Hand-over note after visiting the state archive service. They buy through a framework tender shared with other agencies, and need more cartridge places in libraries already running. They want a 3U rack tape library expansion module for 40 cartridges, three half-height drives and two optional supplies. It has no picker: the base module's carriage climbs through the stack. Plan for 4,000 a year.

Fixed by neighbours:
- EIA-310 19-inch rack, 450 mm opening, 133.35 mm stacking pitch. Shelf rails carry 35 kg, with 1.5 mm flanges between modules.
- Cartridges 105.4 x 102 x 21.5 mm, 0.2 kg, lying flat, label toward the shaft. The gripper tolerates 1.5 mm height error.
- The 4 kg carriage needs a clear central shaft 195 x 565 mm. It climbs four toothed tracks, two front and two rear: pitch 3.81 mm, 20 degrees, teeth outward, inner faces 141 mm apart.
- Drives in carriers: 3 kg, 42.9 mm apart, cartridge slot centred 8 mm above mid-height, 12 V, 2.5 A each. Supplies: 1 kg, openings 92 x 40.5 mm.
- Without drives, the neighbour's 12 V, 3 A must suffice.

Cabinets are 1,000 mm deep. One fitter lifts the empty module, so 15 kg at most.

Staff carry full magazines to a vault: 6 kg at most each, 20 N to pull, nothing falling out. They release on command, and by hand without power; locked, they withstand a 100 N pull. Five cartridges must be exchangeable without removing a magazine.

From the rear, one finger must align and lock the module to an 8.4 mm hole in the roof below: 6.6 mm travel against 10 N. The carriage must stop if a magazine, cover or this lock is open, or a connection fails. Rooms are clean, 15 to 35 °C.

We have our own machining, press, sheet-metal, welding, paint and assembly shops, and regular suppliers for castings, forgings, plastics, rubber, extrusions, springs, electronics and plating.

## Design

**What the shaft leaves over**

The body can be 446 mm wide in the 450 mm opening. I leave 199 mm between the magazine guides for the carriage, so each side keeps about 120 mm. A cartridge is 102 mm deep, so one magazine fits on each side, mouth toward the shaft.

Five rows need 5 x 22 + 4 x 2 = 118 mm; six would need 142 mm, more than the stacking pitch. Forty cartridges therefore mean four columns a side. A column takes 121.5 mm: a 106.4 mm slot, a 2 mm divider and two 6.55 mm side guides. Four columns end 599 mm behind the front. The bulkhead stands at 620 mm, with drives, supplies and controller behind it.

**Loads**

Full, the module weighs 11.8 + 8 + 9 + 2 = 30.8 kg, and 34.8 kg while the carriage stands in it. A magazine carries 4 kg and weighs about 1.1 kg itself, so it presses on its guide with 50 N. The carriage puts 10 N on each track at rest; I take 30 N for starting and uneven sharing.

**Magazines in slices**

One long moulding drawn lengthwise is impossible, because its dividers trap the core; even without them, half a degree of draft over 486 mm costs 4.2 mm. Drawing it through the mouth takes twenty deep cores in a tool half a metre long. I stack four polycarbonate segments between a head and an end plate instead. Each segment loses only 1.1 mm to draft, and a bevel runs that out at the seam.

Two 4 mm steel tie rods clamp the stack through springs of 136 N each. Over 20 K the plastic outgrows the rods by 53e-6 x 20 x 545 = 0.6 mm. At 23 N/mm that changes the clamp by only 13 N.

Each slot has a moulded spring arm whose knob drops into the cartridge's side notch. I estimate 5 N in and 6 N out, to be tested.

**A chassis open at top and bottom**

A folded tub would put a floor across the shaft. I rivet the chassis from separate 1.21 mm sheets: side walls, liners, bulkhead, rear floor and two partitions that fold round into rear panels, all galvanised but the floor, and a painted steel front frame. The top plate covers only the rear. Countersunk rivets keep sides and underside flush for the rack.

Floor and top plate are aluminium. In steel they would weigh 285 cm³ x 5.15 g/cm³ = 1.5 kg more, and the rails would carry 36.3 kg with the carriage in the module. The floor can afford to be softer. The partitions hang on their rear panels behind, and in front each stands on the floor with about 30 N, 19 mm from the bulkhead. A strip 40 mm wide gives way there by 30 x 19³ / (3 x 70,000 x 40 x 1.21³ / 12) = 0.17 mm, little beside the gripper's 1.5 mm.

Each magazine slides dry on two pressed ribs, 0.45 mm high, in a steel liner. At a friction coefficient of 0.3 it pulls with 0.3 x 50 = 15 N. A ball slide would run easier, but the magazine has less than 1 mm of side play to give away.

Behind the front the roof lies at 131.2 mm, which leaves 2.1 mm for the rail flange above.

**A lock in a 14 mm recess**

Between its top and bottom runners the magazine's back steps in, leaving 14.2 mm to the liner. A solenoid 40 mm long cannot stand across that and push a bolt. Lying along the wall it is 13 mm thick and fits. It draws the lower arm of a zinc bell crank, whose nose drops in front of a rib on the magazine's head.

The solenoid gives 6 N at 30 mm, or 180 N mm; the return spring takes 0.94 x 30 = 28 N mm. Its 3.5 mm stroke lifts the nose about 3.2 mm, against an overlap of 2.4 mm, or 2.9 mm if the magazine is raised by its play. A ramp lets the magazine click in without power, and a pin pushed through a 4.5 mm hole in the front works the same crank by hand.

The nose's face is relieved by 5 degrees so that it does not jam under load. It holds as long as friction exceeds tan 5° = 0.09.

The right magazine's second segment carries another strike, which stops it 232 mm out with the first five slots in front of the panel.

Each last segment carries the same strike, as a full magazine let go at the end would drop 5 kg on a foot. With the solenoid off, the pawl stops the magazine 232 + 2 x 121.5 = 475 mm out, until command or pin frees it. Its weight then hangs 177 mm in front of the ribs, and its rear end, 76 mm behind their front, presses up against the liner's top flange with 51 x 177 / 76 = 119 N. The wall's ledge lies on that flange. Over 30 mm of both sheets, 10 mm from the bend, this makes 119 x 10 / (2 x 30 x 1.21² / 6) = 81 MPa.

**Teeth that carry on next door**

Thirty-five teeth of 3.81 mm make exactly one stacking pitch, so the teeth run from end to end of each track. Acetal runs dry against the carriage's pinions. A tooth is 2.9 mm thick at its root, 8 mm wide and 2.7 mm high: 30 x 2.7 / (8 x 2.9² / 6) = 7 MPa. Two hands serve four places, since each front track is a rear one of the other hand, turned round. The bulkhead's and front frame's track holes are each punched in one set-up.

**One finger from the rear**

A screwed pin of 1.25 mm pitch would need more than five turns for 6.6 mm. I use a crank of 5.5 mm throw, turned 220 degrees by a rear lever through a 5 mm shaft. It drives an 8 mm steel pin down and draws it out again. Locked, the pin stands 6.6 mm lower, its full diameter 0.8 mm past the roof sheet below.

The spring under the pin rises from 10 N to 18 N at the locked stop and holds the lever on either stop. It needs about 91 N mm; an outside 10 N adds up to 55 N mm. At 18 mm on the lever that is 8 N.

**Power, boards and the stop loop**

Both solenoids together draw 2.5 A of the neighbour's 3 A. Three drives draw 7.5 A from the optional supplies, over plugs and a board rated at 10 A. Drives and supplies plug blind into boards behind the bulkhead, with a standoff near each end of every socket to take the push.

Each lock has one sensor for the magazine and one for the pawl; the alignment lock and both covers have their own. They switch a relay in the carriage's guard loop directly, so an open lock, a loose plug or a loss of the neighbour's 12 V breaks the loop.

Lock leads lie in hooks of the liners. Those from the right cross the shaft in a duct behind the feet of the rear tracks. The front board's flat cable runs under the left liner, in the hollow of a rib.

**Tooling at 4,000 a year**

Large sheets are turret-punched and folded; their shapes do not repay press tools. Drive blanks at 12,000 a year, and supply blanks and shelves at 8,000 each, come from progressive dies, lock plates from a compound die. Magazine pieces, front panels and tracks are moulded with half a degree of draft, slides forming hooks and ribbed sides. The pawls are die-cast because crank, nose, vane and tab point different ways. Pin and shaft are free-cutting steel, turned and sawn.

Screws, rivets, solenoids, sensors, connectors, clinch studs and tie springs are bought.

**Assembly and service**

The bulkhead gets its boards and goes on the floor, then the alignment lock and partitions follow. Each wall arrives with liner and lock fitted. Leads, duct and rear tracks come next, then the front frame, front tracks and bezel, the controller, blanks and top plate. The magazines go in last.

In service the controller slides out at the rear after two thumbscrews, and drives leave the same way. Lifting off the top plate takes six screws.

**Check against the brief**

- 40 cartridges, three drives, two supplies: met, with 2 x 4 x 5 slots, drive bays 42.9 mm apart, the bulkhead open at the drives' slots, and supply openings of 92 x 40.5 mm.
- Rack and pitch: met; 446 mm wide, 133 mm high at the front, 2.1 mm for a 1.5 mm flange.
- Shaft: met, 199 x 568 mm. Track pitch, angle and spacing: met, 3.81 mm, 20 degrees and 141 mm.
- Depth: met, 883 mm over the thumbscrews and about 915 mm over an interconnect plug.
- Mass: met, 11.8 kg empty.
- 35 kg rails: met at 30.8 kg full, but not surely while the carriage stands in this module. The 34.8 kg still count 0.5 kg of blanks, which drives and supplies replace, and leave out cartridges in three drives and the gripper: 34.8 - 0.5 + 4 x 0.2 = 35.1 kg. Weight must come out, for instance with aluminium partitions, and a full module has to be weighed.
- Full magazine: met, about 5.1 kg. Pull: 15 N estimated while the magazine rests on its ribs; past about 300 mm out it tips and needs a hand under it; to be tested. Nothing falling out at the end: the last segment's strike stops the magazine 475 mm out, but the need is missed until that strike is steel, as under the five-cartridge exchange. Letting go suddenly at least doubles the 81 MPa in the liner's flange, which may bend it; liner and ledge have to be calculated for that blow, stiffened if they yield, and tested.
- Cartridge retention: to be tested.
- Slot height: to be tested. I estimate that a full magazine sags 0.8 mm at its mouth and leans 1 mm toward the shaft, the price of a thin liner open on that side. The sag leaves 0.7 mm of the gripper's 1.5 mm for play and tolerances, which I still have to add up.
- Release on command and without power: the force is there, 180 N mm against 28 N mm, but the lift isn't proven. 3.2 mm over an overlap of 2.9 mm leaves 0.3 mm for play in pawl, pivot and plunger pin; that chain has to be worked out before release.
- 100 N on a locked magazine: 6 MPa on average over the strike, more at its edge, and holding depends on friction; to be tested.
- Five-cartridge exchange: the first column comes clear of the panel, but its stop is a weak spot, and a lasting stop is missed as yet. A full magazine running into this stop at 0.3 m/s may bring some 470 N onto 6 mm² of strike. That averages about 80 MPa, enough to bruise polycarbonate. This strike and those on the last segments must become steel, anchored in the segment's back; anchorage, pawl and pivot have to be worked out for a harder blow, as steel gives less. The nose's hold on steel has to be tested greasy too, as friction may then barely exceed 0.09.
- Alignment: met, 6.6 mm and about 8 N at the finger before friction. Near the crank's centre friction can leave the lever standing; its sensor then reports it open.
- Carriage stop: provided by the relay loop for open circuits, to be tested; how a welded relay contact or a shorted sensor lead is caught has yet to be settled.
- 12 V, 3 A: met, 2.5 A for both locks and 0.2 A for logic make 2.7 A.
- 15 to 35 °C: met by the sprung tie rods, whose clamp changes by 13 N of 136 N.

The steel strikes and the weight saving are not in the model that follows yet; its strikes are polycarbonate and its partitions steel. I hold back its release for both, as the strikes keep a magazine from falling and the rails carry only 35 kg.

design.py (build123d, millimetres) builds the pieces and their assembly, and ends with product, the parts list, where each made piece names the folder of its shop programs. Its other words: bodies: what moves as one, the first standing still; joins: how the copies of a body hold; joints: a tree, each at 0 in the pose drawn; after: joints that move first; lifted: off the floor for this move; stops: copies that meet at the end of a range; loops: pins that close a linkage; springs: their two ends; cables: drawn only; order: each copy with the way it comes from, and how far; show: about six seconds of the product at work; comes_out: pulls right out; along: threaded on before the wire is fixed; part_of: the larger machine; carries: the load of its use; yearly: how many are made in a year; spec: the ratings, loads, sizes and flows of such a product; drives: what moves each axis; tools: tool points with their payload. Part 1 of 3:

FILE: design.py
"""3U expansion module of a stackable LTO tape library: 40 slots in two magazines, three drive bays and four lift tracks.

The picker lives in the base module and only climbs through this one. Chassis pieces are drawn from the module's datum:
the middle of the front face, on the underside. Side is -1 on the left and 1 on the right.
"""
from collections import namedtuple
from functools import cache
from itertools import pairwise
from math import cos, radians, sin, sqrt, tan

from build123d import *


X, Y, Z = Vector(1, 0, 0), Vector(0, 1, 0), Vector(0, 0, 1)
SIDES = (-1, 1)
CUT = Mode.SUBTRACT
DRAFT = 0.5

# Sheet: 18 and 20 gauge, bent at an inside radius of one thickness
T, THIN = 1.21, 0.91
K = 2 * T
RIVET_D, RIVET_HOLE, RIVET_SINK, RIVET_CONE = 3.2, 3.3, 5.8, 120
M3_CLEAR, STANDOFF_D, STUD_D, COLLAR_H = 3.4, 4.2, 3, 1.1

# Chassis
HALF, DEPTH, HEIGHT = 223, 873, 133
INNER = HALF - T
FRONT_HALF, FRONT_D = 241, 20
LEDGE_Z, LEDGE_W = 130, 16
TOP_Z, DIMPLE_H = LEDGE_Z + T, 1.8  # the module lies on the rack's shelf rails: 2.1 stays free for the flange of the rail above
CAGE_TOP = LEDGE_Z - DIMPLE_H
BULKHEAD_Y, REAR_Y = 620, 870
RACK_X, RACK_Z, RACK_U, STACK_PITCH = 232.55, 66.5, 44.45, 133.35  # EIA-310 19 inch rack, middle hole of the middle unit
LATCH_Y, SEAM_Z, TAB_Y, TAB_L = 81, 124, 750, 26
TOP_SCREWS = [(-209, TAB_Y), (209, TAB_Y), (-125, 644), (-125, 834), (103, 644), (103, 834)]
BAY_FACE = {-1: -114, 1: 92}
CAGE_W = {-1: 40, 1: 20}
PARTITION_Y = 639.5  # the backplane lifts out in front of it
BAY_PITCH, BAY_Z = 42.9, 65.6  # LTO half-height drives, 146 x 41
BAYS = [BAY_Z + k * BAY_PITCH for k in (-1, 0, 1)]
OPENING_HALF, OPENING_Z, BAND = 54, 19, (86.5, 102.5)
LINER_RIVETS = [(36 + 150 * k, z) for k in range(4) for z in (36, 104)] + [(586, 41), (586, 62)]
TOOLING_HOLE, OPTION_HOLES, WALL_BRIDGE = (528, 108), [(674, 46), (674, 66)], (668, 30)
BULKHEAD_RIVETS = [(629, z) for z in (24, 79, 104)]
FLOOR_RIVETS = [(y, 8.5) for y in (680, 760, 840)]
PANEL_RIVETS = [(862, z) for z in (24, 104)]
TONGUE_RIVETS = [(s * x, 606) for s in SIDES for x in (135, 185)]
SILL_RIVETS = [(s * x, 628.5) for s in SIDES for x in (112, 178)]
FOOT_RIVETS = [(BAY_FACE[s] + s * 10, y) for s in SIDES for y in (670, 760, 850)]
EAR_RIVETS = [(s * RACK_X, RACK_Z + dz) for s in SIDES for dz in (-RACK_U, RACK_U)]
SHELF_Z, SHELF_LANCES, LANCE = (38, 81), (734, 790, 845), (16, 9)
SHELF_RIVETS = [(y, z - 6) for z in SHELF_Z for y in (690, 830)]
SUPPLY_X, SUPPLY_H, SUPPLY_SCREW_X = (116.5, 208.5), 40.5, (111.5, 213.5)  # 1U supplies
SUPPLY_BAYS = [z + T / 2 + THIN + SUPPLY_H / 2 for z in SHELF_Z]
SHELF_Y, GUIDE_GAP = (662, 854), 2
BLANK_SCREW_X = [BAY_FACE[s] + s * 9 for s in SIDES]
CABLE_SLOT, FLEX_SLOT = (122, 176, 8, 19), (-40, -28, 7.5, 11.5)
TIE_Y, LEAD_Z, LEAD_D = (150, 290, 430, 570), 54, 1.8
BUSHING_X, BUSHING_D, BUSHING_BORE = -208, 15.9, 12.7  # the leads pass with their plugs on
COVER_SENSORS = [(-143, 122), (-196, 10)]  # on the bulkhead, for a tab of the top and of the bottom cover
COVER_HOOKS, COVER_CATCH = (160, 180, 612.5, 616.5), (-8, 8, 5, 9)  # the bottom cover hooks into the floor and latches in the frame

# Front
PANEL_D, PANEL_Z, PANEL_WALL, RIM_CHAMFER = FRONT_D - T, (1.7, 131.3), 2, 0.8
BEZEL_HALF, FASCIA_X, EAR_X, MOUTH_X = 95.2, (96, 220.8), 221.2, 99.5
RELEASE_X, RELEASE_D = 221, 4.5
RELEASE_END, RELEASE_Z = 37, (RACK_Z - 4, RACK_Z + 4)  # the release pin's way through frame, wall and lock plate
RACK_SLEEVE = 6
STRIP_BRIDGES, BRIDGE_Y = ((-81, 14), (0, 11), (81, 14)), 5.5
WINDOW, WINDOW_MOUTH, WINDOW_Y = (61.5, 43.5, 112), (64, 40, 113), 4.5
PANE = (69, 39, 116.5)
BUTTON_X, BUTTON_Z, BUTTON_D, BUTTON_TRAVEL = 77, 22, 8, 0.3
SWITCH_BODY, SWITCH_STEM, BUTTON_L, BUTTON_FLANGE = (6, 3.5), (3.5, 3.5), 6.5, 1.2
GRIP_MOUTH, GRIP_BACK, GRIP_D, GRIP_LIP = (103, 211, 15, 52), (104.5, 195, 28, 51), 32, 5
BOSS_D, PILOT_D = 6.4, 2.3
BEZEL_SCREWS = [(s * 50, z) for s in SIDES for z in (9, 123)]
EAR_HOOK_Z, EAR_PEG_Z = ([RACK_Z + s * step for s in SIDES] for step in (15.875, 28.575))  # in free holes of the EIA-310 rack
EAR_HOOK_X, EAR_HOOK_W, EAR_BARB, EAR_CATCH_Y, PEG_HOLE = RACK_X - 1, 5, 0.7, FRONT_D + T + 0.1, 3.2
FASCIA_SCREWS = [(x, z) for x in (116, 194) for z in (66, 116)]

# Magazine, from the mouth at mid-height; a slot takes an LTO cartridge (ECMA-319) label outward: 105.4 wide, 21.5 high, 102 deep to the back wall
MAG_X, MAG_Z, MAG_Y = 101.4, 65, 113
MAG_W, MAG_BACK, MAG_HALF, RUNNER_Z, MAG_WALL = 119, 105, 62.1, 47, 1.8
COLUMNS, COLUMN_PITCH, ROWS, SLOT_H, SLOT_W, DIVIDER = 4, 121.5, 5, 22, 106.4, 2
ROW_PITCH, CARTRIDGE_KG = SLOT_H + DIVIDER, 0.2
SLOT_TOP = 59.25
SLOT_FLOORS = [SLOT_TOP - SLOT_H - (ROWS - 1 - k) * ROW_PITCH for k in range(ROWS)]
NOTCH_FLOORS = [-SLOT_TOP - 0.3, *SLOT_FLOORS[1:]]
TAPER = COLUMN_PITCH * tan(radians(DRAFT))
GUIDE_H = (COLUMN_PITCH - DIVIDER - SLOT_W) / 2
FINGER_X, FINGER_H, NOTCH_D, SHELF_L, LEAD_IN = 1.5, 9.5, 18, 16, 1
RIM_BEVEL = 4  # runs each segment's draft out at 15 degrees, so that no seam has a step
DETENT_X, DETENT_ROOT, DETENT_H, DETENT_SPINE, DETENT_RAMPS = 32, 98, 2.8, 4.5, (20, 55)
POST_W = 3  # behind each gripper notch a post stands the shelf on the one below
DETENT_TIP = NOTCH_D + POST_W + 1.5
SPIGOT_L, SPIGOT_Z = 3, MAG_HALF - MAG_WALL - 0.15
HOOK_X, HOOK_NECK, HOOK_L, HOOK_Z, SLIDE_X = (7, 19), 4.3, 6.5, MAG_HALF - MAG_WALL + 0.5, -6  # keep the seams shut at the mouth
END_T, END_Y = 2.5, MAG_Y + COLUMNS * COLUMN_PITCH
TIE_RODS, TIE_ROD_L, TIE_THREAD = [(111.3, s * 54.5) for s in SIDES], 574, 12
TAIL_L, TAIL_TAPER, TAIL_GAP = 9, 3, (28, 90)
TIE_HOLE, TIE_CUP, TIE_SPRING_L = 4.5, 8.5, 15  # the spring is 21 free, and takes up the segments' creep and thermal growth
HEAD_X, HEAD_STEP_Y, HEAD_STEP, HEAD_RIBS = 2.6, 56, 1.5, (37.5, 75.5)
HEAD_WALL_Y, INSERT_BOSS_H = GRIP_D + PANEL_WALL, 10
INSERT_Y = HEAD_WALL_Y + MAG_WALL + INSERT_BOSS_H
STRIKE_Y, STRIKE_Z, STRIKE_X, STRIKE_T = 64.5, 73.7, 216.4, 2.8
MAIL_OUT, MAIL_STRIKE_X = 232, 211.4  # the right magazine stops with one column out; this strike passes inside the sensors
LINER_X, LINER_Y, RUNNER_X, RUNNER_H = INNER - T, (23, 611), (113, 203), 0.45
LIP_X, LIP_Y, LIP_H = 99.5, (40, 606), 4.3  # the lowest cartridges pass over it

# Lift tracks, from the blade's inner face: 35 teeth to the stacking pitch
TRACK_X, TRACK_W, TRACK_BASE, TRACK_D, BLADE = 70.5, 18.5, 8, 16, 5.3
TEETH, TOOTH_H, PRESSURE_ANGLE = 35, 2.7, 20
TOOTH_PITCH = STACK_PITCH / TEETH
TRACK_FOOT, TRACK_SHOULDER, TRACK_SEAT = 18, 129.5, 3
TRACK_SCREWS, TRACK_PEG = [(11.5, 33), (11.5, 113)], (2.7, 73)
BAR_HALF, BAR_Z, BAR_D, BAR_WALL, BAR_TONGUE_X = 108, (1.5, 17.8), TRACK_BASE - 0.05, 1.8, 78
ROD_D, ROD_HALF, ROD_Z = 2.5, 104, 96
CLIP_X, CLIP_W, CLIP_Z, CLIP_D, CLIP_SCREW, CLIP_SEAT = 29, 24, (-9.5, 6.5), 5.5, (-4, -4.5), 4

# Magazine locks, as (y, z) on the side wall
LOCK_X, LOCK_PLATE = INNER - T, (28, 120, 44, 96)
LOCK_STUDS, PIVOT, SEAT_SENSOR, LATCH_SENSOR = [(46, 67), (112, 50)], (34, 84), (110.5, STRIKE_Z), (76, 80)
PAWL_X, PAWL_T, PAWL_HALF, PAWL_ARM, NOSE_W = 217.4, 2.9, 4, 30, 9.8
PAWL_STOP, STOP_L, STOP_SLOT = (61, 86), 8, (6, 8)  # clinched in the wall; the pawl rests on it, and its washer holds the nose against the wall
NOSE = [(18.5, -6.6), (27.4, -11.3), (29.3, -11.3), (31.2, -6.6)]  # from the pivot: ramp, tip, and a face relieved by 5 degrees
SOLENOID_Y, SOLENOID_Z, SOLENOID, STROKE = 56, PIVOT[1] - PAWL_ARM, (13, 18, 40), 3.5
SOLENOID_X, PLUNGER_D, PLUNGER_IN = LOCK_X - SOLENOID[0] / 2, 6, 20
SOLENOID_SCREWS = [(SOLENOID_Y + 8, SOLENOID_Z - 6), (SOLENOID_Y + 32, SOLENOID_Z + 6)]
SENSOR_EAR, SENSOR_PEG = 11, -4
PLUNGER_SPRING = dict(wire=0.45, outer=7.4, active_coils=9, free_length=19, fitted_length=12)

# Alignment lock, under the hole in the top plate
PIN_AT, PIN_D, PIN_HOLE = (-200, 650), 8, 8.4
PIN_Z, PIN_SHANK, PIN_POINT, PIN_COLLAR, PIN_NECK = 0.5, 40.5, 2, (16, 2.5), 5
CRANK_D, CAM_THROW, CAM_START, CAM_R, VANE_R = 4.5, 5.5, 30, 8.5, 19
CAM_DISC, CAM_HUB, CAM_PIN_Y, VANE_T = (8.6, 11.6), (9.8, 22.8), 17, 2.2
VANE_LAG = 10  # with the lever locked, the middle of the vane stands in its sensor's beam
PIN_GROOVE = CRANK_D + 0.2
PIN_L = PIN_SHANK + 2 * PIN_COLLAR[1] + PIN_GROOVE
CRANK_X, CAM_RISE = -CAM_THROW * sin(radians(CAM_START)), CAM_THROW * cos(radians(CAM_START))
SHAFT_D, SHAFT_Z, SHAFT_Y = 5, PIN_Z + PIN_SHANK + PIN_COLLAR[1] + PIN_GROOVE / 2 - CAM_RISE, (659, 881)
HOUSING_BASE, HOUSING_TOP, HOUSING_SCREW_Y, SEAT_H, CHEEK = 2.5, 30, 17.5, 4, (23, 26.4)
LEVER_SWING, LEVER_W, LEVER_R, LEVER_PIN_Y = 220, 8, 21, 6.5  # both stops lie past the crank's centre, and the spring holds it there
LEVER_Y, LEVER_LEAN = REAR_Y + 0.8, (LEVER_SWING - 180) / 2
LEVER_PIN_WAY = X.rotate(Axis.Y, LEVER_LEAN)
PIN_SEAT = T + HOUSING_BASE
PIN_SPRING = dict(wire=1.2, outer=15.6, active_coils=6, free_length=46, fitted_length=PIN_Z + PIN_SHANK - PIN_SEAT)

# Controller and boards: size, screw holes and sockets in each board's own plane
TRAY_X, TRAY_Y, FACEPLATE_X, THUMBSCREWS = -134, 645, -186, [(-179, 14), (-179, 117)]
FERRULE = (5.5, 8, 4)
RAIL_Y, RAIL_L, RAIL_RIVET, RAIL_FLOOR = 756, 210, (-9, 85), 3
CAGE_Z = (K, CAGE_TOP - T)
PCB, STANDOFF_L = 1.6, 6
CARD_GAP, CARD_ROW, CARD_PINS_U = 12.4, 5.6, 7.84  # DIN 41612: backplane to card edge, card to middle row, edge to middle row of holes
BAY_SOCKET, BAY_PROP = (24, 11, 12), 17  # a standoff at each end of a bay's socket takes the push
LEAD_WAYS = dict(lead=3, left_lock=6, right_lock=7)  # no lock plug fits another's socket
Board = namedtuple("Board", "plane size holes hole_d sockets pegs", defaults=[(0, 0)])
CARD_X, CARD_Z, CARD_L, BAY_U = TRAY_X - STANDOFF_L, 66, 228, -34
BACKPLANE = Board(
    Plane((-133, BULKHEAD_Y + STANDOFF_L, 77), -X, Y), (110, 102),
    [(BAY_U - BAY_PROP, v) for v in (-35, 0, 45)] + [(BAY_U + BAY_PROP, k * BAY_PITCH) for k in (-1, 0, 1)] + [(27, -11), (48, -42), (48, 42)], 3.2,
    dict(card=[(PCB + CARD_ROW - CARD_X - 133, CARD_Z - 77)], bay=[(BAY_U, k * BAY_PITCH) for k in (-1, 0, 1)], power=[(-5, -42)], flex=[(14, -46)],
         lead=[(46, 2), (46, -10), (46, -22)], left_lock=[(43, 14)], right_lock=[(32, -44)]),
    (-0.3, 17.38))
SUPPLY_SOCKETS = [(145 - sum(SUPPLY_X) / 2, z - 75.5) for z in SUPPLY_BAYS]
SUPPLY_BOARD = Board(
    Plane((145, BULKHEAD_Y + STANDOFF_L, 75.5), -X, Y), (106, 79),
    [(u + s * BAY_PROP, v) for u, v in SUPPLY_SOCKETS for s in SIDES] + [(47, -32.5), (47, 32.5)], 3.2,
    dict(bay=SUPPLY_SOCKETS, power=[(41, -20)]))  # the output stands beside the bays
CONTROLLER = Board(
    Plane((CARD_X, BULKHEAD_Y + STANDOFF_L + PCB + CARD_GAP + CARD_L / 2, CARD_Z), -Y, -X), (CARD_L, 100), [(u, v) for u in (-92, 98) for v in (-42, 42)], 3.2,
    dict(card=[(CARD_L / 2 - CARD_PINS_U, 0)], link=[(-109, -30), (-109, 30)]),
    (5.08, 16.51))
FRONT_BOARD = Board(
    Plane((0, 11 + PCB, 24), X, -Y), (170, 20), [(-64, 0), (64, 0)], 2.4,
    dict(switch=[(s * BUTTON_X, BUTTON_Z - 24) for s in SIDES], flex=[(-34, -5)]))
LINK_SOCKET, LINK_PLUG, HEADER_PITCH = (20, 20, 9), (24, 38, 12), 2.54
LOOSE_PLUGS = [(28, 760, 27), (-47, 745, -12)]  # the interconnect lead lies in the drive bay: x, y, turn


# ---------------------------------------------------------------- planes and common features

def level(z):
    return Plane.XY.offset(z)


def across(y):
    """Sketch plane (x, z) that faces the front."""
    return Plane.XZ.offset(-y)


def flank(x):
    """Sketch plane (y, z) that faces right."""
    return Plane.YZ.offset(x)


def at(point, way=Z, along=None):
    """A place whose z points along way."""
    return (Plane(point, along, way) if along else Plane(point, z_dir=way)).location


def span(u0, u1, v0, v1, r=0, mode=Mode.ADD):
    """A rectangle between two pairs of limits, in the sketch at hand."""
    with Locations(((u0 + u1) / 2, (v0 + v1) / 2)):
        if r:
            RectangleRounded(abs(u1 - u0), abs(v1 - v0), r, mode=mode)
        else:
            Rectangle(abs(u1 - u0), abs(v1 - v0), mode=mode)


def outline(*points, mode=Mode.ADD):
    """A polygon through points, either way round, in the sketch at hand."""
    area = sum(a[0] * b[1] - a[1] * b[0] for a, b in zip(points, points[1:] + points[:1]))
    Polygon(*(points if area > 0 else points[::-1]), align=None, mode=mode)


def holes(places, d):
    with Locations(*places):
        Circle(d / 2, mode=CUT)


def block(x0, x1, y0, y1, z0, z1, mode=Mode.ADD):
    with Locations(((x0 + x1) / 2, (y0 + y1) / 2, (z0 + z1) / 2)):
        Box(abs(x1 - x0), abs(y1 - y0), abs(z1 - z0), mode=mode)


def post(places, way, d, length, taper=0, mode=Mode.ADD):
    """Round bosses or holes that start at places and narrow along way."""
    with Locations(*(Plane(p, z_dir=way) for p in places)):
        base = (Align.CENTER, Align.CENTER, Align.MIN)
        if taper:
            Cone(d / 2, d / 2 - length * tan(radians(taper)), length, align=base, mode=mode)
        else:
            Cylinder(d / 2, length, align=base, mode=mode)


def rib(plane, limits, height, r=0, taper=DRAFT, mode=Mode.ADD):
    """A drafted rectangular rib or pocket; a negative height runs against the plane's normal."""
    u0, u1, v0, v1 = limits
    with BuildSketch(plane if height > 0 else Plane(plane.origin, plane.x_dir, -plane.z_dir)) as foot:
        span(u0, u1, *((v0, v1) if height > 0 else (-v0, -v1)), r)
    extrude(foot.sketch, abs(height), taper=taper, mode=mode)


def turned(*points):
    """A solid of revolution about z through (r, z) points."""
    with BuildPart() as solid:
        with BuildSketch(Plane.XZ):
            outline(*points)
        revolve(axis=Axis.Z)
    return solid.part


def other_hand(part):
    with BuildPart() as mirrored:
        add(part)
        mirror(about=Plane.YZ, mode=Mode.REPLACE)
    return mirrored.part


def fold(start, end, out, up, leg=0, t=T):
    """A right-angle bend on the outer corner line start to end: the web runs out to it, and the leg stands up from it."""
    run = Vector(end) - Vector(start)
    with BuildSketch(Plane(start, out, out.cross(up))) as section:
        with Locations((-2 * t, 2 * t)):
            Circle(2 * t)
            Circle(t, mode=CUT)
        span(-2 * t, 0, 0, 2 * t, mode=Mode.INTERSECT)
        if leg:
            span(-t, 0, 2 * t, leg)
    extrude(section.sketch, run.length, dir=run.normalized())


# Forms pressed into sheet: places lie on the face that the form rises from, way is its normal, along the form's own x.
Form = namedtuple("Form", "kind sizes places way along", defaults=[None])


def sunk(places, way):
    return Form("countersink", dict(d=RIVET_SINK, hole=RIVET_HOLE, cone=RIVET_CONE), places, way)


def tapped(places, way):
    return Form("extrude", dict(tap=3, pitch=0.5, h=COLLAR_H), places, way)


def form_shapes(kind, t, d=0, l=0, w=0, h=0, hole=0, cone=0, tap=0, gap=0, **_):
    """What a form takes out of the sheet (z = -t to 0), and what it raises."""
    if kind == "countersink":
        return turned((0, 0), (d / 2, 0), (hole / 2, (hole - d) / 2 / tan(radians(cone / 2))), (hole / 2, -t), (0, -t)), None
    if kind == "extrude":
        bore, rim = tap / 2, (tap + t) / 2
        return turned((0, 0), (bore, 0), (bore, -t), (0, -t)), turned((bore, 0), (rim, 0), (rim, h), (bore, h))
    if kind == "emboss" and d:
        r, root = d / 2, d / 2 + h
        return (turned((0, 0), (root, 0), (root, -t), (0, -t)),
                turned((hole / 2, h), (r, h), (root, 0), (root, -t), (r, h - t), (hole / 2, h - t)))
    with BuildPart() as opening:
        if kind == "emboss":
            rib(level(-t), (-l / 2 - h, l / 2 + h, -w / 2 - h, w / 2 + h), h, taper=45)
        elif kind == "bridge":
            block(-l / 2, l / 2, -w / 2, w / 2, -t, 0)
        elif kind == "lance":
            block(-w / 2, w / 2, -l / 2, l / 2, -t, 0)
        else:
            for s in SIDES:
                block(-l / 2, l / 2, s * (gap + t) / 2, s * (gap / 2 + h + t), -t, 0)
    with BuildPart() as raised:
        if kind == "emboss":
            rib(level(0), (-l / 2 - h, l / 2 + h, -w / 2 - h, w / 2 + h), h, taper=45)
        elif kind == "bridge":
            crest = [(-l / 2, 0), (h - l / 2, h), (l / 2 - h, h), (l / 2, 0)]
            with BuildSketch(Plane.XZ):
                outline(*crest, *((u, v - t) for u, v in crest[::-1]))
            extrude(amount=w / 2, both=True)
        elif kind == "lance" and h:
            root, lap, end = -l / 2, t / 2 * tan(radians(22.5)), l / 2 + h - h * sqrt(2)
            with BuildSketch(Plane.YZ):
                outline((root - lap, 0), (root + h - lap, h), (end, h), (end, h - t), (root + h + lap, h - t), (root + lap, -t), (root - lap, -t))
            extrude(amount=w / 2, both=True)
        elif kind == "lance":
            block(-w / 2, w / 2, -(l + t) / 2, (t - l) / 2, -t / 2, l - t / 2)
        else:
            for s in SIDES:
                block(-l / 2, l / 2, s * gap / 2, s * (gap / 2 + t), -t / 2, h)
    return opening.part, raised.part


def press_in(forms, t=T):
    for form in forms:
        opening, raised = form_shapes(form.kind, t, **form.sizes)
        with Locations(*(at(p, form.way, form.along) for p in form.places)):
            add(opening, mode=CUT)
            if raised:
                add(raised)


def on_board(board, places, z=PCB):
    return [board.plane.location * Pos(u, v, z) for u, v in places]


def standoff_holes(board):
    return [place.position for place in on_board(board, board.holes, -STANDOFF_L)]


def track_points(points):
    return [(s * (TRACK_X + x), z) for s in SIDES for x, z in points]


CLIP_SCREWS = [(s * (CLIP_X + CLIP_SCREW[0]), ROD_Z + CLIP_SCREW[1]) for s in SIDES]
HOUSING_SCREWS = [(PIN_AT[0], PIN_AT[1] + s * HOUSING_SCREW_Y) for s in SIDES]
RAIL_RIVETS = [(TRAY_X - T / 2 + RAIL_RIVET[0], RAIL_Y + s * RAIL_RIVET[1]) for s in SIDES]
CAGE_FACES = ((T, -Z), (CAGE_TOP, Z))
PIN_SENSOR = (PIN_AT[1] + CAM_DISC[1] - VANE_T / 2, SHAFT_Z - 9)
LEVER_STOPS = [
    (PIN_AT[0] - 12 * sin(a) - lead * cos(a), SHAFT_Z + 12 * cos(a) - lead * sin(a))
    for a, lead in ((radians(-LEVER_LEAN), -(LEVER_W + STANDOFF_D) / 2), (radians(LEVER_SWING - LEVER_LEAN), (LEVER_W + STANDOFF_D) / 2))]


# ---------------------------------------------------------------- sheet metal

def wall_forms(side):
    rivets = LINER_RIVETS + BULKHEAD_RIVETS + FLOOR_RIVETS + PANEL_RIVETS
    forms = [
        sunk([(side * HALF, y, z) for y, z in rivets], side * X),
        tapped([(x, y, CAGE_TOP - T) for x, y in TOP_SCREWS if y == TAB_Y and x * side > 0], -Z)]
    if side > 0:
        places = [(INNER, y, z + LANCE[1] / 2) for y in SHELF_LANCES for z in SHELF_Z]
        forms.append(Form("lance", dict(w=LANCE[0], l=LANCE[1], rise=90), places, -X, -Y))
        forms.append(Form("bridge", dict(l=22, w=9, h=3), [(INNER, *WALL_BRIDGE)], -X, Y))
        forms.append(sunk([(HALF, y, z) for y, z in OPTION_HOLES], X))
    return forms


def ear_holes(side, y, barb=0):
    """Through the sheet behind y: for the rack screw, and for the pegs and hooks of the ear cover; barb is room for the barbs to pass."""
    post([(side * RACK_X, y, RACK_Z)], Y, 5.5, T, mode=CUT)
    post([(side * RACK_X, y, z) for z in EAR_PEG_Z], Y, PEG_HOLE, T, mode=CUT)
    for z in EAR_HOOK_Z:
        block(side * (EAR_HOOK_X - barb), side * (EAR_HOOK_X + 3), y, y + T, z - EAR_HOOK_W / 2 - 0.3, z + EAR_HOOK_W / 2 + 0.3, CUT)


def side_wall(side):
    shaft = (FRONT_D + 4, BULKHEAD_Y - 4)
    with BuildPart() as wall:
        with BuildSketch(flank(side * INNER)):
            span(FRONT_D + K, BULKHEAD_Y, K, LEDGE_Z - K)
            span(shaft[1], BULKHEAD_Y, SEAM_Z - 0.3, LEDGE_Z, mode=CUT)
            span(BULKHEAD_Y, DEPTH, 0, SEAM_Z - 0.3)
            span(TAB_Y - TAB_L / 2, TAB_Y + TAB_L / 2, SEAM_Z - 1, CAGE_TOP - K)
            span(LATCH_Y - 3.5, LATCH_Y + 3.5, 115, 121, mode=CUT)  # catch for the shaft cover
            holes(LOCK_STUDS + [TOOLING_HOLE], STUD_D)
            holes(SOLENOID_SCREWS, 5.5)
            holes([PAWL_STOP], STANDOFF_D)
            if side < 0:
                holes([(PIN_SENSOR[0] + SENSOR_EAR, PIN_SENSOR[1])], STUD_D)
                holes([(PIN_SENSOR[0] + SENSOR_PEG, PIN_SENSOR[1])], 2.2)
        extrude(amount=side * T)
        for z, out in ((0, -Z), (LEDGE_Z, Z)):
            fold((side * HALF, shaft[0], z), (side * HALF, shaft[1], z), out, -side * X, LEDGE_W)
        fold((side * HALF, TAB_Y - TAB_L / 2, CAGE_TOP), (side * HALF, TAB_Y + TAB_L / 2, CAGE_TOP), Z, -side * X, 22)
        block(side * (HALF - 6), side * HALF, LATCH_Y - 3.5, LATCH_Y + 3.5, LEDGE_Z - 5, LEDGE_Z, CUT)
        # Rack ear
        fold((side * INNER, FRONT_D, K), (side * INNER, FRONT_D, LEDGE_Z - K), -Y, side * X, FRONT_HALF - INNER)
        ear_holes(side, FRONT_D)
        post([(x, FRONT_D, z) for x, z in EAR_RIVETS if x * side > 0], Y, RIVET_HOLE, T, mode=CUT)
        block(side * INNER, side * (INNER + K + 1), FRONT_D, RELEASE_END, *RELEASE_Z, CUT)
        press_in(wall_forms(side))
    return wall.part


def make_left_wall():
    return side_wall(-1)


def make_right_wall():
    return side_wall(1)


def liner_forms(side):
    middle, length = sum(LINER_Y) / 2 + 8, LINER_Y[1] - LINER_Y[0] - 36
    return [
        Form("emboss", dict(l=length, w=4, h=RUNNER_H), [(side * x, middle, 2 * T) for x in RUNNER_X], Z, Y),
        Form("lance", dict(w=6, l=14, h=3.5), [(side * LINER_X, y, LEAD_Z) for y in TIE_Y], -side * X, -side * Y)]  # open hooks for the leads


def liner(side):
    # Guides the magazine with two runners under it, a lip at its mouth, a web behind it and a flange over it
    (y0, y1), top = LINER_Y, LEDGE_Z - T
    with BuildPart() as guide:
        with BuildSketch(flank(side * INNER)):
            span(y0, y1, T + K, top - K)
            span(y0, LOCK_PLATE[1] + 2, LOCK_PLATE[2] - 2, LOCK_PLATE[3] + 2, mode=CUT)
            for y in (220, 360, 500):
                span(y - 20, y + 40, 68, 96, mode=CUT)
                span(y + 20, y + 50, 16, 40, mode=CUT)
            holes([(y, 82) for y in TIE_Y], 12)
            holes(LINER_RIVETS, RIVET_HOLE)
        extrude(amount=-side * T)
        fold((side * INNER, y0, top), (side * INNER, y1, top), Z, -side * X, 13)
        fold((side * INNER, y0, T), (side * INNER, y1, T), -Z, -side * X)
        with BuildSketch(level(T)):
            span(side * (LIP_X + K), side * (INNER - K), y0, y1)
            span(side * (LIP_X + K), side * (HALF - LEDGE_W), 11, y0)
            span(side * LIP_X, side * (BAR_HALF + 2), LIP_Y[1], y1, mode=CUT)  # lets the cross bar out
            with Locations(*((side * 168, y) for y in range(90, 600, 110))):
                SlotOverall(40, 20, rotation=90, mode=CUT)
            holes([(x, y) for x, y in TONGUE_RIVETS if x * side > 0], RIVET_HOLE)
        extrude(amount=T)
        fold((side * LIP_X, LIP_Y[0], T), (side * LIP_X, LIP_Y[1], T), -side * X, Z, LIP_H)
        press_in(liner_forms(side))
    return guide.part


def make_left_liner():
    return liner(-1)


def make_right_liner():
    return liner(1)


FRAME_FORMS = [
    sunk([(x, PANEL_D, z) for x, z in EAR_RIVETS], -Y),
    tapped([(x, PANEL_D, z) for x, z in track_points(TRACK_SCREWS)], -Y),
    *(Form("bridge", dict(l=l, w=3, h=1.2), [(x, BRIDGE_Y, HEIGHT - T) for x, size in STRIP_BRIDGES if size == l], -Z, X) for l in (11, 14))]


def make_front_frame():
    webs = [(-FRONT_HALF, -INNER), (-MOUTH_X, MOUTH_X), (INNER, FRONT_HALF)]
    with BuildPart() as frame:
        with BuildSketch(across(FRONT_D)):
            span(-FRONT_HALF, FRONT_HALF, K, HEIGHT - K)
            for s in SIDES:
                span(s * MOUTH_X, s * INNER, 0, MAG_Z + MAG_HALF + 0.8, mode=CUT)
                span(s * MOUTH_X, s * (INNER + K), *RELEASE_Z, mode=CUT)
            span(-65, 65, 35, 113, mode=CUT)
            span(*FLEX_SLOT, mode=CUT)
            span(*COVER_CATCH, mode=CUT)
            holes(BEZEL_SCREWS, M3_CLEAR)
            holes(track_points([TRACK_PEG]), PEG_HOLE)
        extrude(amount=T)
        for s in SIDES:
            ear_holes(s, PANEL_D, barb=1)
        fold((-FRONT_HALF, FRONT_D, HEIGHT), (FRONT_HALF, FRONT_D, HEIGHT), Z, -Y, FRONT_D)
        for x0, x1 in webs:
            fold((x0, FRONT_D, 0), (x1, FRONT_D, 0), -Z, -Y)
        block(-FRONT_HALF, FRONT_HALF, 4, FRONT_D - K, 0, T)
        press_in(FRAME_FORMS)
    return frame.part


BULKHEAD_FORMS = [
    tapped([(x, BULKHEAD_Y + T, z) for x, z in track_points(TRACK_SCREWS) + CLIP_SCREWS], Y),
    *(Form("lance", dict(w=5, l=4, rise=90), [(s * (ROD_HALF + 2.8), BULKHEAD_Y, ROD_Z)], -Y, -s * Z) for s in SIDES)]  # stops for the rod


def make_bulkhead():
    rear, lip_y, lip_half = BULKHEAD_Y + T, BULKHEAD_Y - 8, HALF - LEDGE_W - 0.5
    lips = [(-lip_half, -150), (-136, -95), (-69, -OPENING_HALF), (OPENING_HALF, 69), (95, lip_half)]
    with BuildPart() as bulkhead:
        with BuildSketch(across(rear)):
            span(K - INNER, INNER - K, T + K, LEDGE_Z - K)
            span(-OPENING_HALF, OPENING_HALF, OPENING_Z, BAND[0], mode=CUT)
            span(-OPENING_HALF, OPENING_HALF, BAND[1], LEDGE_Z, mode=CUT)
            for z in BAYS:  # marks by which the picker finds each drive
                span(-66.5, -56.5, z - 5.5, z + 0.5, mode=CUT)
                holes([(63.5, z + 11.5)], 9.5)
            for s in SIDES:
                span(s * CABLE_SLOT[0], s * CABLE_SLOT[1], *CABLE_SLOT[2:], mode=CUT)
                span(s * BAR_TONGUE_X - 4.2, s * BAR_TONGUE_X + 4.2, BAR_Z[1] - 2, BAR_Z[1] + 0.2, mode=CUT)
                for z in (35, 78, 121):
                    span(s * 92 - 1, s * 92 + 1, z - 3, z + 3, mode=CUT)
            for z in (41, 85):
                span(-106.5, -103.5, z - 2.5, z + 2.5, mode=CUT)
            span(-102, -90, 19, 24, mode=CUT)
            holes([(BUSHING_X, LEAD_Z)], BUSHING_D)
            holes([(x + SENSOR_EAR, z) for x, z in COVER_SENSORS], STUD_D)
            holes([(x + SENSOR_PEG, z) for x, z in COVER_SENSORS], 2.2)
            holes([(p.X, p.Z) for board in (BACKPLANE, SUPPLY_BOARD) for p in standoff_holes(board)], STANDOFF_D)
            holes(track_points([TRACK_PEG]), PEG_HOLE)
        extrude(amount=T)
        # The lip that the shaft cover rests on
        for x0, x1 in lips:
            fold((x0, rear, LEDGE_Z), (x1, rear, LEDGE_Z), Z, -Y, rear - lip_y)
        block(-OPENING_HALF, OPENING_HALF, lip_y, rear - K, LEDGE_Z - T, LEDGE_Z)
        fold((-186, BULKHEAD_Y, T), (186, BULKHEAD_Y, T), -Z, Y, 14)
        post([(x, y, T) for x, y in SILL_RIVETS], Z, RIVET_HOLE, T, mode=CUT)
        for s in SIDES:
            fold((s * INNER, BULKHEAD_Y, 16), (s * INNER, BULKHEAD_Y, 120), s * X, Y, 16)
            post([(s * INNER, y, z) for y, z in BULKHEAD_RIVETS], -s * X, RIVET_HOLE, T, mode=CUT)
        press_in(BULKHEAD_FORMS)
    return bulkhead.part


FLOOR_FORMS = [sunk([(x, y, 0) for x, y in SILL_RIVETS + FOOT_RIVETS + TONGUE_RIVETS], -Z), tapped([(x, y, T) for x, y in HOUSING_SCREWS], Z)]


def make_floor():
    with BuildPart() as floor:
        with BuildSketch():
            span(K - INNER, INNER - K, BULKHEAD_Y, DEPTH)
            for s in SIDES:  # tongues under the liners
                span(s * (RUNNER_X[0] + 5), s * (HALF - LEDGE_W - 1), LINER_Y[1] - 14, BULKHEAD_Y)
                span(s * COVER_HOOKS[0], s * COVER_HOOKS[1], *COVER_HOOKS[2:], mode=CUT)
            holes([PIN_AT], PIN_HOLE)
            tab_x = COVER_SENSORS[1][0]
            span(tab_x - 2, tab_x + 2, BULKHEAD_Y - 8.5, BULKHEAD_Y - 2.5, mode=CUT)  # for the bottom cover's tab
        extrude(amount=T)
        for s in SIDES:
            fold((s * INNER, 640, 0), (s * INNER, 852, 0), s * X, Z, 15)
            post([(s * INNER, y, z) for y, z in FLOOR_RIVETS], -s * X, RIVET_HOLE, T, mode=CUT)
        press_in(FLOOR_FORMS)
    return floor.part


TOP_FORMS = [Form("emboss", dict(d=8, h=DIMPLE_H, hole=M3_CLEAR), [(x, y, LEDGE_Z) for x, y in TOP_SCREWS], -Z)]


def make_top_plate():
    y0 = BULKHEAD_Y + 0.3
    with BuildPart() as top:
        with BuildSketch(level(LEDGE_Z)):
            span(K - HALF, HALF - K, y0, DEPTH)
            holes([PIN_AT], PIN_HOLE)  # takes the alignment pin of the module above
        extrude(amount=T)
        for s in SIDES:
            for a, b in ((y0, TAB_Y - TAB_L / 2 - 1), (TAB_Y + TAB_L / 2 + 1, DEPTH)):
                fold((s * HALF, a, TOP_Z), (s * HALF, b, TOP_Z), s * X, -Z, TOP_Z - SEAM_Z)
        press_in(TOP_FORMS)
    return top.part


def partition_forms(side):
    face, inside = BAY_FACE[side], REAR_Y - T
    top = [(x, y) for x, y in TOP_SCREWS if y != TAB_Y and x * side > 0]
    rear = [(BLANK_SCREW_X[side > 0], z) for z in BAYS]
    forms = [Form("guide", dict(l=200, gap=GUIDE_GAP, h=4), [(face, 748, z - 7) for z in BAYS], -side * X, Y)]
    if side < 0:
        rear = rear + THUMBSCREWS
        forms += [sunk([(x, y, z) for x, y in RAIL_RIVETS], out) for z, out in CAGE_FACES]
    else:
        rear = rear + [(x, z) for x in SUPPLY_SCREW_X for z in SUPPLY_BAYS]
        forms.append(sunk([(face, y, z) for y, z in SHELF_RIVETS], -X))
    return forms + [tapped([(x, y, CAGE_TOP - T) for x, y in top], -Z), tapped([(x, inside, z) for x, z in rear], -Y)]


def partition(side):
    # A wall of the drive bay, folded round into the rear panel of the bay beside it
    face, end, z0, z1 = BAY_FACE[side], REAR_Y - 4, T + K, CAGE_TOP - K
    with BuildPart() as wall:
        block(face, face + side * T, PARTITION_Y, REAR_Y - K, z0, z1)
        for z, out in CAGE_FACES:
            fold((face, PARTITION_Y, z), (face, end, z), out, side * X, CAGE_W[side])
        post([(x, y, T) for x, y in FOOT_RIVETS if x * side > 0], Z, RIVET_HOLE, T, mode=CUT)
        fold((face, REAR_Y, z0), (face, REAR_Y, z1), Y, side * X)
        with BuildSketch(across(REAR_Y)):
            span(face + side * K, side * (INNER - K), z0, z1)
            span(face + side * 5, side * (INNER - K), 1.5, LEDGE_Z - 0.3)
            if side < 0:
                span(-172, TRAY_X + 0.6, CAGE_Z[0] + RAIL_FLOOR - 0.4, CAGE_Z[1] - RAIL_FLOOR + 0.4, mode=CUT)
                holes([(PIN_AT[0], SHAFT_Z)], SHAFT_D + 0.3)
                holes(LEVER_STOPS, STANDOFF_D)
                with Locations((-202, 96)), GridLocations(7, 7, 3, 7):
                    Circle(2, mode=CUT)
            else:
                for z in SUPPLY_BAYS:
                    span(*SUPPLY_X, z - SUPPLY_H / 2, z + SUPPLY_H / 2, mode=CUT)
                with Locations((sum(SUPPLY_X) / 2, 20)), GridLocations(7, 7, 13, 3):
                    Circle(2, mode=CUT)
        extrude(amount=T)
        fold((side * INNER, REAR_Y, 17), (side * INNER, REAR_Y, 120), side * X, -Y, 14)
        post([(side * INNER, y, z) for y, z in PANEL_RIVETS], -side * X, RIVET_HOLE, T, mode=CUT)
        press_in(partition_forms(side))
    return wall.part


def make_left_partition():
    return partition(-1)


def make_right_partition():
    return partition(1)


SHELF_FORMS = [Form("guide", dict(l=176, gap=GUIDE_GAP, h=4),
                    [(x + s * (GUIDE_GAP / 2 + THIN), sum(SHELF_Y) / 2, THIN) for s, x in zip(SIDES, SUPPLY_X)], Z, Y)]


def make_supply_shelf():
    # Its lips steer a supply to its socket. Riveted to the right partition, its far edge on the wall's lances, z = 0 its underside
    x0, (y0, y1) = BAY_FACE[1] + T, SHELF_Y
    with BuildPart() as shelf:
        with BuildSketch():
            span(x0 + 2 * THIN, INNER - 1.5, y0, y1)
            with Locations((sum(SUPPLY_X) / 2, (y0 + y1) / 2)), GridLocations(44, 60, 2, 3):
                SlotOverall(40, 20, rotation=90, mode=CUT)
        extrude(amount=THIN)
        fold((x0, y0, THIN), (x0, y1, THIN), -X, -Z, 12, THIN)
        post([(x0, y, z - SHELF_Z[0] - T / 2) for y, z in SHELF_RIVETS[:2]], X, RIVET_HOLE, THIN, mode=CUT)
        press_in(SHELF_FORMS, THIN)
    return shelf.part


def blank(screws_x, opening, height, flange_z, vents=0):
    # A plate over an empty bay, stiffened by two flanges that enter it, y = 0 on the rear panel
    with BuildPart() as plate:
        with BuildSketch(across(T)):
            span(screws_x[0] - 4.5, screws_x[1] + 4.5, K - flange_z, flange_z - K)
            holes([(x, 0) for x in screws_x], M3_CLEAR)
            if vents:
                with Locations((sum(screws_x) / 2, 0)), GridLocations(7, 7, vents, 3):
                    Circle(2, mode=CUT)
        extrude(amount=T)
        for s in SIDES:
            fold((opening[0] + 1, T, s * flange_z), (opening[1] - 1, T, s * flange_z), s * Z, -Y, height)
    return plate.part


def make_drive_blank():
    return blank(BLANK_SCREW_X, (BAY_FACE[-1], BAY_FACE[1]), 10, BAY_PITCH / 2 - 0.4)


def make_supply_blank():
    return blank(SUPPLY_SCREW_X, SUPPLY_X, 8, SUPPLY_H / 2 - 0.3, vents=12)


def make_controller_tray():
    # Carries the controller between the card rails, and folds round into its faceplate
    z0, z1 = CAGE_Z[0] + RAIL_FLOOR + 0.1, CAGE_Z[1] - RAIL_FLOOR - 0.1
    with BuildPart() as tray:
        with BuildSketch(flank(TRAY_X)):
            span(TRAY_Y, REAR_Y - T, z0, z1)
            holes([(p.Y, p.Z) for p in standoff_holes(CONTROLLER)], STANDOFF_D)
        extrude(amount=-T)
        fold((TRAY_X, REAR_Y + T, z0), (TRAY_X, REAR_Y + T, z1), Y, -X)
        with BuildSketch(across(REAR_Y + T)):
            span(FACEPLATE_X, TRAY_X - K, z0, z1)
            holes(THUMBSCREWS, FERRULE[0])
            for place in on_board(CONTROLLER, CONTROLLER.sockets["link"]):
                x, _, z = place.position
                span(x + 0.4, x - LINK_SOCKET[2] - 0.4, z - LINK_SOCKET[1] / 2 - 0.4, z + LINK_SOCKET[1] / 2 + 0.4, mode=CUT)
            with Locations((-162, (z0 + z1) / 2)), GridLocations(7, 7, 2, 14):
                Circle(2, mode=CUT)
        extrude(amount=T)
    return tray.part


LOCK_OUTLINE = [*((LOCK_PLATE[i], LOCK_PLATE[j]) for i, j in ((0, 2), (1, 2), (1, 3), (0, 3))),
                (LOCK_PLATE[0], RELEASE_Z[1]), (RELEASE_END, RELEASE_Z[1]), (RELEASE_END, RELEASE_Z[0]), (LOCK_PLATE[0], RELEASE_Z[0])]
LOCK_R = 1.5


def make_lock_plate():
    # Serves both sides, with its pivot and studs pressed in from one face or the other
    sensor_holes = lambda by: [(SEAT_SENSOR[0], SEAT_SENSOR[1] + by), (LATCH_SENSOR[0] + by, LATCH_SENSOR[1])]
    with BuildPart() as plate:
        with BuildSketch(flank(-T / 2)) as shape:
            outline(*LOCK_OUTLINE)
            fillet(shape.vertices(), LOCK_R)
            with Locations(*LOCK_STUDS):  # the pawl is set to the strike
                SlotOverall(M3_CLEAR + 1, M3_CLEAR, mode=CUT)
            holes([PIVOT], STANDOFF_D)
            holes([PAWL_STOP], STOP_SLOT[0])
            holes(sensor_holes(SENSOR_EAR), STUD_D)
            holes(SOLENOID_SCREWS + sensor_holes(SENSOR_PEG), 2.2)
        extrude(amount=T)
    return plate.part


TARGET = (CLIP_X - CLIP_W / 2 + 3, -7.5, 4.5)


def make_target_plate():
    """Lies on the rod between the clips."""
    with BuildPart() as plate:
        with BuildSketch(across(0)):
            span(-TARGET[0], TARGET[0], *TARGET[1:], r=1)
        extrude(amount=THIN)
    return plate.part


# ---------------------------------------------------------------- front mouldings

def panel_body(x0, x1, inset=0):
    """The drafted outside of a front panel, or with inset the room in it."""
    with BuildPart() as body:
        rib(across(PANEL_D), (x0 + inset, x1 - inset, PANEL_Z[0] + inset, PANEL_Z[1] - inset), PANEL_D - inset, r=0.8 if inset else 1.2)
        if not inset:
            fillet(body.faces().sort_by(Axis.Y)[0].edges(), 0.6)
            chamfer(body.faces().sort_by(Axis.Y)[-1].edges(), RIM_CHAMFER)  # clears the frame's bends
    return body.part


def panel(x0, x1):
    add(panel_body(x0, x1))
    add(panel_body(x0, x1, PANEL_WALL), mode=CUT)


def screw_bosses(places, top=PANEL_D, d=BOSS_D, pilot=PILOT_D):
    post([(x, PANEL_WALL, z) for x, z in places], Y, d, top - PANEL_WALL, DRAFT)
    post([(x, top, z) for x, z in places], -Y, pilot, top - PANEL_WALL, DRAFT, CUT)


def funnel(y0, mouth, y1, throat):
    with BuildPart() as solid:
        for y, limits in ((y0, mouth), (y1, throat)):
            with BuildSketch(across(y)):
                span(*limits)
        loft(ruled=True)
    return solid.part


def window_room():
    return funnel(0, (-WINDOW_MOUTH[0], *WINDOW_MOUTH), WINDOW_Y, (-WINDOW[0], *WINDOW))


def make_bezel():
    half, low, high = PANE
    with BuildPart() as bezel:
        panel(-BEZEL_HALF, BEZEL_HALF)
        block(-WINDOW[0] - 3, WINDOW[0] + 3, PANEL_WALL, WINDOW_Y, WINDOW[1] - 3, WINDOW[2] + 3)
        add(window_room(), mode=CUT)
        for s in SIDES:  # ribs that locate the pane
            rib(across(PANEL_WALL), (s * (half + 0.1), s * (half + 1.5), 50, 106), -6)
        rib(across(PANEL_WALL), (-56, 56, low - 1.5, low - 0.1), -6)
        rib(across(PANEL_WALL), (-42, 42, high + 0.1, high + 1.5), -6)
        screw_bosses(BEZEL_SCREWS)
        board = FRONT_BOARD.plane.origin
        screw_bosses([(u, board.Z + v) for u, v in FRONT_BOARD.holes], board.Y - PCB, 5, 1.75)
        sleeve = BUTTON_L - BUTTON_FLANGE - 0.6
        post([(s * BUTTON_X, PANEL_WALL, BUTTON_Z) for s in SIDES], Y, BUTTON_D + 3.6, sleeve - PANEL_WALL)
        post([(s * BUTTON_X, sleeve, BUTTON_Z) for s in SIDES], -Y, BUTTON_D + 1, sleeve, DRAFT, CUT)
        for x, length in STRIP_BRIDGES:  # notches that take the frame's bridges
            rib(across(PANEL_D), (x - length / 2 - 0.3, x + length / 2 + 0.3, PANEL_Z[1] - 4, HEIGHT), PANEL_D - 3.5, mode=CUT)
    return bezel.part


def make_window():
    half, low, high = PANE
    back = WINDOW_Y + 2
    with BuildPart() as window:
        with BuildSketch(across(back)):
            span(-half, half, low, high, r=2)
        extrude(amount=2)
        for s in SIDES:  # legs that stand on the frame
            rib(across(back), (s * (half - 2.5), s * (half - 0.5), low + 3, high - 3), back - PANEL_D)
            for x0, x1 in ((33, 38.5), (42, 64)):
                rib(across(back), (s * x0, s * x1, low + 2.4, low + 4), -5)
        rib(across(back), (-29.5, 29.5, low + 2.4, low + 4), -5)
    return window.part


def make_button():
    """A cap on the switch's stem; its face is at z = 0."""
    with BuildPart() as button:
        post([(0, 0, -BUTTON_L)], Z, BUTTON_D, BUTTON_L, DRAFT)
        fillet(button.edges().sort_by(Axis.Z)[-1], 0.8)
        post([(0, 0, -BUTTON_L)], Z, BUTTON_D + 2.4, BUTTON_FLANGE)  # keeps it behind the bezel
        post([(0, 0, -BUTTON_L)], Z, SWITCH_STEM[0] - 0.03, 2.5, mode=CUT)
        post([(0, 0, 2.5 - BUTTON_L)], Z, 2.4, 2.2, mode=CUT)
    return button.part

def release_way(skirt_x):
    """The hole for the release pin, half in each of two panels, and a slot for it in the skirt."""
    post([(RELEASE_X, 0, RACK_Z)], Y, RELEASE_D, PANEL_WALL, mode=CUT)
    rib(across(PANEL_D), (skirt_x - 3, skirt_x + 3, RACK_Z - 3.5, RACK_Z + 3.5), PANEL_D - PANEL_WALL, mode=CUT)


def rack_screw_way():
    """Smaller than the rack screw's head, which stays captive behind it."""
    with BuildPart() as way:
        post([(RACK_X, 0, RACK_Z)], Y, 8.5, PANEL_WALL + RACK_SLEEVE, DRAFT)
    return way.part


def ear_hook_ways():
    """From the hidden skirt to the barb of each hook."""
    with BuildPart() as ways:
        for z in EAR_HOOK_Z:
            block(EAR_X - 4, EAR_HOOK_X, PANEL_WALL, EAR_CATCH_Y, z - EAR_HOOK_W / 2, z + EAR_HOOK_W / 2)
    return ways.part


def ear_cover(badge):
    with BuildPart() as cover:
        panel(EAR_X, FRONT_HALF)
        post([(RACK_X, PANEL_WALL, RACK_Z)], Y, 11, RACK_SLEEVE, DRAFT)
        add(rack_screw_way(), mode=CUT)
        # Two pegs locate it and two hooks snap behind the ear
        post([(RACK_X, PANEL_WALL, z) for z in EAR_PEG_Z], Y, PEG_HOLE + 0.2, EAR_CATCH_Y - PANEL_WALL, DRAFT)
        x, y, half = EAR_HOOK_X, EAR_CATCH_Y, EAR_HOOK_W / 2
        for z in EAR_HOOK_Z:
            rib(across(PANEL_WALL), (x - 0.3, x + 1.8, z - half, z + half), PANEL_WALL - y)
            with BuildSketch(level(z)):
                outline((x - EAR_BARB, y), (x + 1.6, y), (x + 1.5, y + 2.6), (x + 0.4, y + 2.6), (x - EAR_BARB, y + 0.5))
            extrude(amount=half - 0.2, both=True)
        add(ear_hook_ways(), mode=CUT)
        release_way(EAR_X)
        if badge:
            block(EAR_X + 1.5, FRONT_HALF - 1.5, 0, 0.6, 106, 126, CUT)
    return cover.part


def make_right_ear_cover():
    return ear_cover(badge=True)


def make_left_ear_cover():
    return other_hand(ear_cover(badge=False))


def grip_roof():
    """What is left open over the grip, so that fingers hook up behind its lip."""
    with BuildPart() as roof:
        with BuildSketch(flank(GRIP_MOUTH[0] - 3)):
            outline((GRIP_LIP, GRIP_MOUTH[3] - 0.7), (GRIP_D + 3, GRIP_BACK[3] - 0.7), (GRIP_D + 3, 58), (GRIP_LIP, 58))
        extrude(amount=GRIP_MOUTH[1] - GRIP_MOUTH[0] + 6)
    return roof.part


def grip_room():
    return funnel(0, GRIP_MOUTH, GRIP_D, GRIP_BACK)


@cache
def make_right_fascia():
    grown = lambda limits, by: [v + w for v, w in zip(limits, by)]
    with BuildPart() as fascia:
        panel(*FASCIA_X)
        add(funnel(PANEL_WALL, grown(GRIP_MOUTH, (-2, 1.3, -1.4, 2)), HEAD_WALL_Y, grown(GRIP_BACK, (-2, 1.3, -1.4, 2))))
        add(grip_room(), mode=CUT)
        add(grip_roof(), mode=CUT)
        screw_bosses(FASCIA_SCREWS)
        release_way(FASCIA_X[1])
        rib(across(PANEL_D), (LIP_X, HALF - LEDGE_W + 2, 0, 5), PANEL_D - 10, mode=CUT)  # clears the liner's tongue
    return fascia.part


def make_left_fascia():
    return other_hand(make_right_fascia())


# ---------------------------------------------------------------- magazine

def magazine_section(y, inset=0, mouth=0, mouth_r=0):
    """The magazine seen from the front, with a hollow runner at each outer corner."""
    x, back, top, step = MAG_W - inset, MAG_BACK - inset, MAG_HALF - inset, RUNNER_Z + inset
    with BuildSketch(across(y)) as section:
        outline((mouth, -top), (x, -top), (x, -step), (back, -step), (back, step), (x, step), (x, top), (mouth, top))
        fillet(section.vertices().group_by(Axis.X)[-1], max(3 - inset, 1.2))
        if mouth_r:
            fillet(section.vertices().group_by(Axis.X)[0], mouth_r)
    return section.sketch


def segment_room():
    with BuildPart() as room:
        extrude(magazine_section(COLUMN_PITCH, MAG_WALL, -40), COLUMN_PITCH, taper=DRAFT)
    return room.part


def gripper_notches(depth=NOTCH_D, mode=CUT):
    for low, floor in zip(NOTCH_FLOORS, SLOT_FLOORS):
        span(-1, depth, low, floor + SLOT_H - FINGER_H, mode=mode)


def slot_guides(y, way):
    """Shelves, finger tips and side rails on one face of a divider: way is 1 toward the front, -1 toward the rear."""
    into_wall = 0.5 * (way < 0)
    back, top = MAG_BACK - MAG_WALL - TAPER + into_wall, SLOT_TOP + into_wall
    with BuildPart() as guides:
        for floor in SLOT_FLOORS:
            roof = floor + SLOT_H
            rib(across(y), (FINGER_X, FINGER_X + DIVIDER, roof - FINGER_H, min(roof + DIVIDER, top)), way * GUIDE_H)
            rib(across(y), (FINGER_X, back, roof - FINGER_H, roof - FINGER_H + DIVIDER), way * GUIDE_H)
            if roof < top - 1:
                rib(across(y), (FINGER_X, NOTCH_D + 4, roof, roof + DIVIDER), way * GUIDE_H)
                with BuildSketch(across(y), mode=Mode.PRIVATE) as shelf:
                    nose, under, over = NOTCH_D + 2, roof, roof + DIVIDER
                    outline((nose, under + 0.5), (nose + 3, under), (back, under), (back, over), (nose + 3, over), (nose, over - 0.5))
                extrude(shelf.sketch if way > 0 else -shelf.sketch.face(), SHELF_L, taper=DRAFT)
        # The lowest slot has shelves too, as the draft lets the floor fall away
        rib(across(0), (NOTCH_D + 2, back, -SPIGOT_Z, SLOT_FLOORS[0]), way * (SHELF_L - 2))
        with BuildSketch(level(0)):  # lead-in for the cartridge
            tip = y - way * GUIDE_H
            outline((FINGER_X - 0.3, tip + way * 1.8), (FINGER_X + 1.5, tip - way * 0.3), (FINGER_X - 0.3, tip - way * 0.3))
        extrude(amount=MAG_HALF, both=True, mode=CUT)
    add(guides.part)


def spigots(sides=True):
    """Lips that enter the open end of the piece in front, and two hooks over which its roof and floor spring."""
    x, z = MAG_W - MAG_WALL - 0.15, SPIGOT_Z
    barb = [(0, z - 1.5), (-HOOK_L, z - 1.4), (-HOOK_L, z - 0.3), (-HOOK_NECK - 0.6, HOOK_Z), (-HOOK_NECK, HOOK_Z), (-HOOK_NECK, z), (0, z)]
    for s in SIDES:
        block(24, 88, -SPIGOT_L, 0, s * (z - 1.4), s * z)
        if sides:
            block(x - 1.4, x, -SPIGOT_L, 0, s * 51.5, s * 57.5)
        with BuildSketch(flank(HOOK_X[0])) as hook:
            outline(*((u, s * v) for u, v in barb))
        extrude(hook.sketch, HOOK_X[1] - HOOK_X[0])


def tie_funnels(y):
    """Lead the tie rods into their holes in the face at y."""
    with BuildPart() as funnels:
        post([(x, y, z) for x, z in TIE_RODS], Y, TIE_HOLE + 2, 1, 45)
    return funnels.part


def detent():
    """A spine along the arm, with a knob that gives 1.8 and drops into the notch in the cartridge's side: 5 N in, 6 N out"""
    tip, root, crest, spine = DETENT_TIP + 0.5, MAG_BACK - MAG_WALL - TAPER + 0.5, DIVIDER + GUIDE_H + DETENT_H, DIVIDER + DETENT_SPINE
    entry, hold = (tan(radians(angle)) for angle in DETENT_RAMPS)
    x0, x1 = DETENT_X - 0.5, DETENT_X + 0.5
    with BuildPart() as knob:
        rib(across(DIVIDER), (tip, root, 5.5, 7.5), DIVIDER - crest)
        with BuildSketch(level(0)):
            outline((tip, 0), (tip, crest - (x0 - tip) * entry), (x0, crest), (x1, crest), (x1 + (crest - spine) / hold, spine), (root, spine), (root, 0))
        extrude(amount=10, mode=Mode.INTERSECT)
    return knob.part


def hook_grooves(rim):
    """In roof and floor, open toward the mouth."""
    with BuildPart() as grooves:
        for s in SIDES:
            rib(flank(SLIDE_X), (rim - HOOK_L - 0.5, rim - HOOK_NECK + 0.35, s * 56, s * (HOOK_Z + 0.27)), HOOK_X[1] + 0.5 - SLIDE_X)
    return grooves.part


@cache
def make_right_segment():
    """One column of five slots: a divider at y = 0, and roof, floor and back that run on to the next."""
    with BuildPart() as segment:
        extrude(magazine_section(COLUMN_PITCH), COLUMN_PITCH, taper=DRAFT)
        rim = segment.faces().sort_by(Axis.Y)[-1]
        chamfer(rim.edges(), TAPER, RIM_BEVEL, reference=rim)
        add(segment_room(), mode=CUT)
        add(hook_grooves(COLUMN_PITCH), mode=CUT)
        with BuildSketch(across(DIVIDER)):
            add(across(0).to_local_coords(magazine_section(0, TAPER + MAG_WALL / 2, FINGER_X)))
            gripper_notches(DETENT_ROOT)
            span(NOTCH_D, NOTCH_D + POST_W, NOTCH_FLOORS[0], SLOT_TOP)
            for floor in SLOT_FLOORS:  # the detent arm
                span(DETENT_TIP, DETENT_ROOT, floor + 3, floor + 10)
            holes(TIE_RODS, TIE_HOLE)
        extrude(amount=DIVIDER)
        add(tie_funnels(0), mode=CUT)
        slot_guides(0, 1)
        slot_guides(DIVIDER, -1)
        spigots()
        knob = detent()
        with Locations(*((0, 0, floor) for floor in SLOT_FLOORS)):
            add(knob)
    return segment.part


def make_left_segment():
    return other_hand(make_right_segment())


def strike(y, tip_x, length):
    """A rib on the magazine's back that runs forward from y; the pawl drops in before its end."""
    z = STRIKE_Z - MAG_Z
    rib(across(y), (MAG_BACK - 1.4, tip_x - MAG_X, z - STRIKE_T / 2, z + STRIKE_T / 2), length)
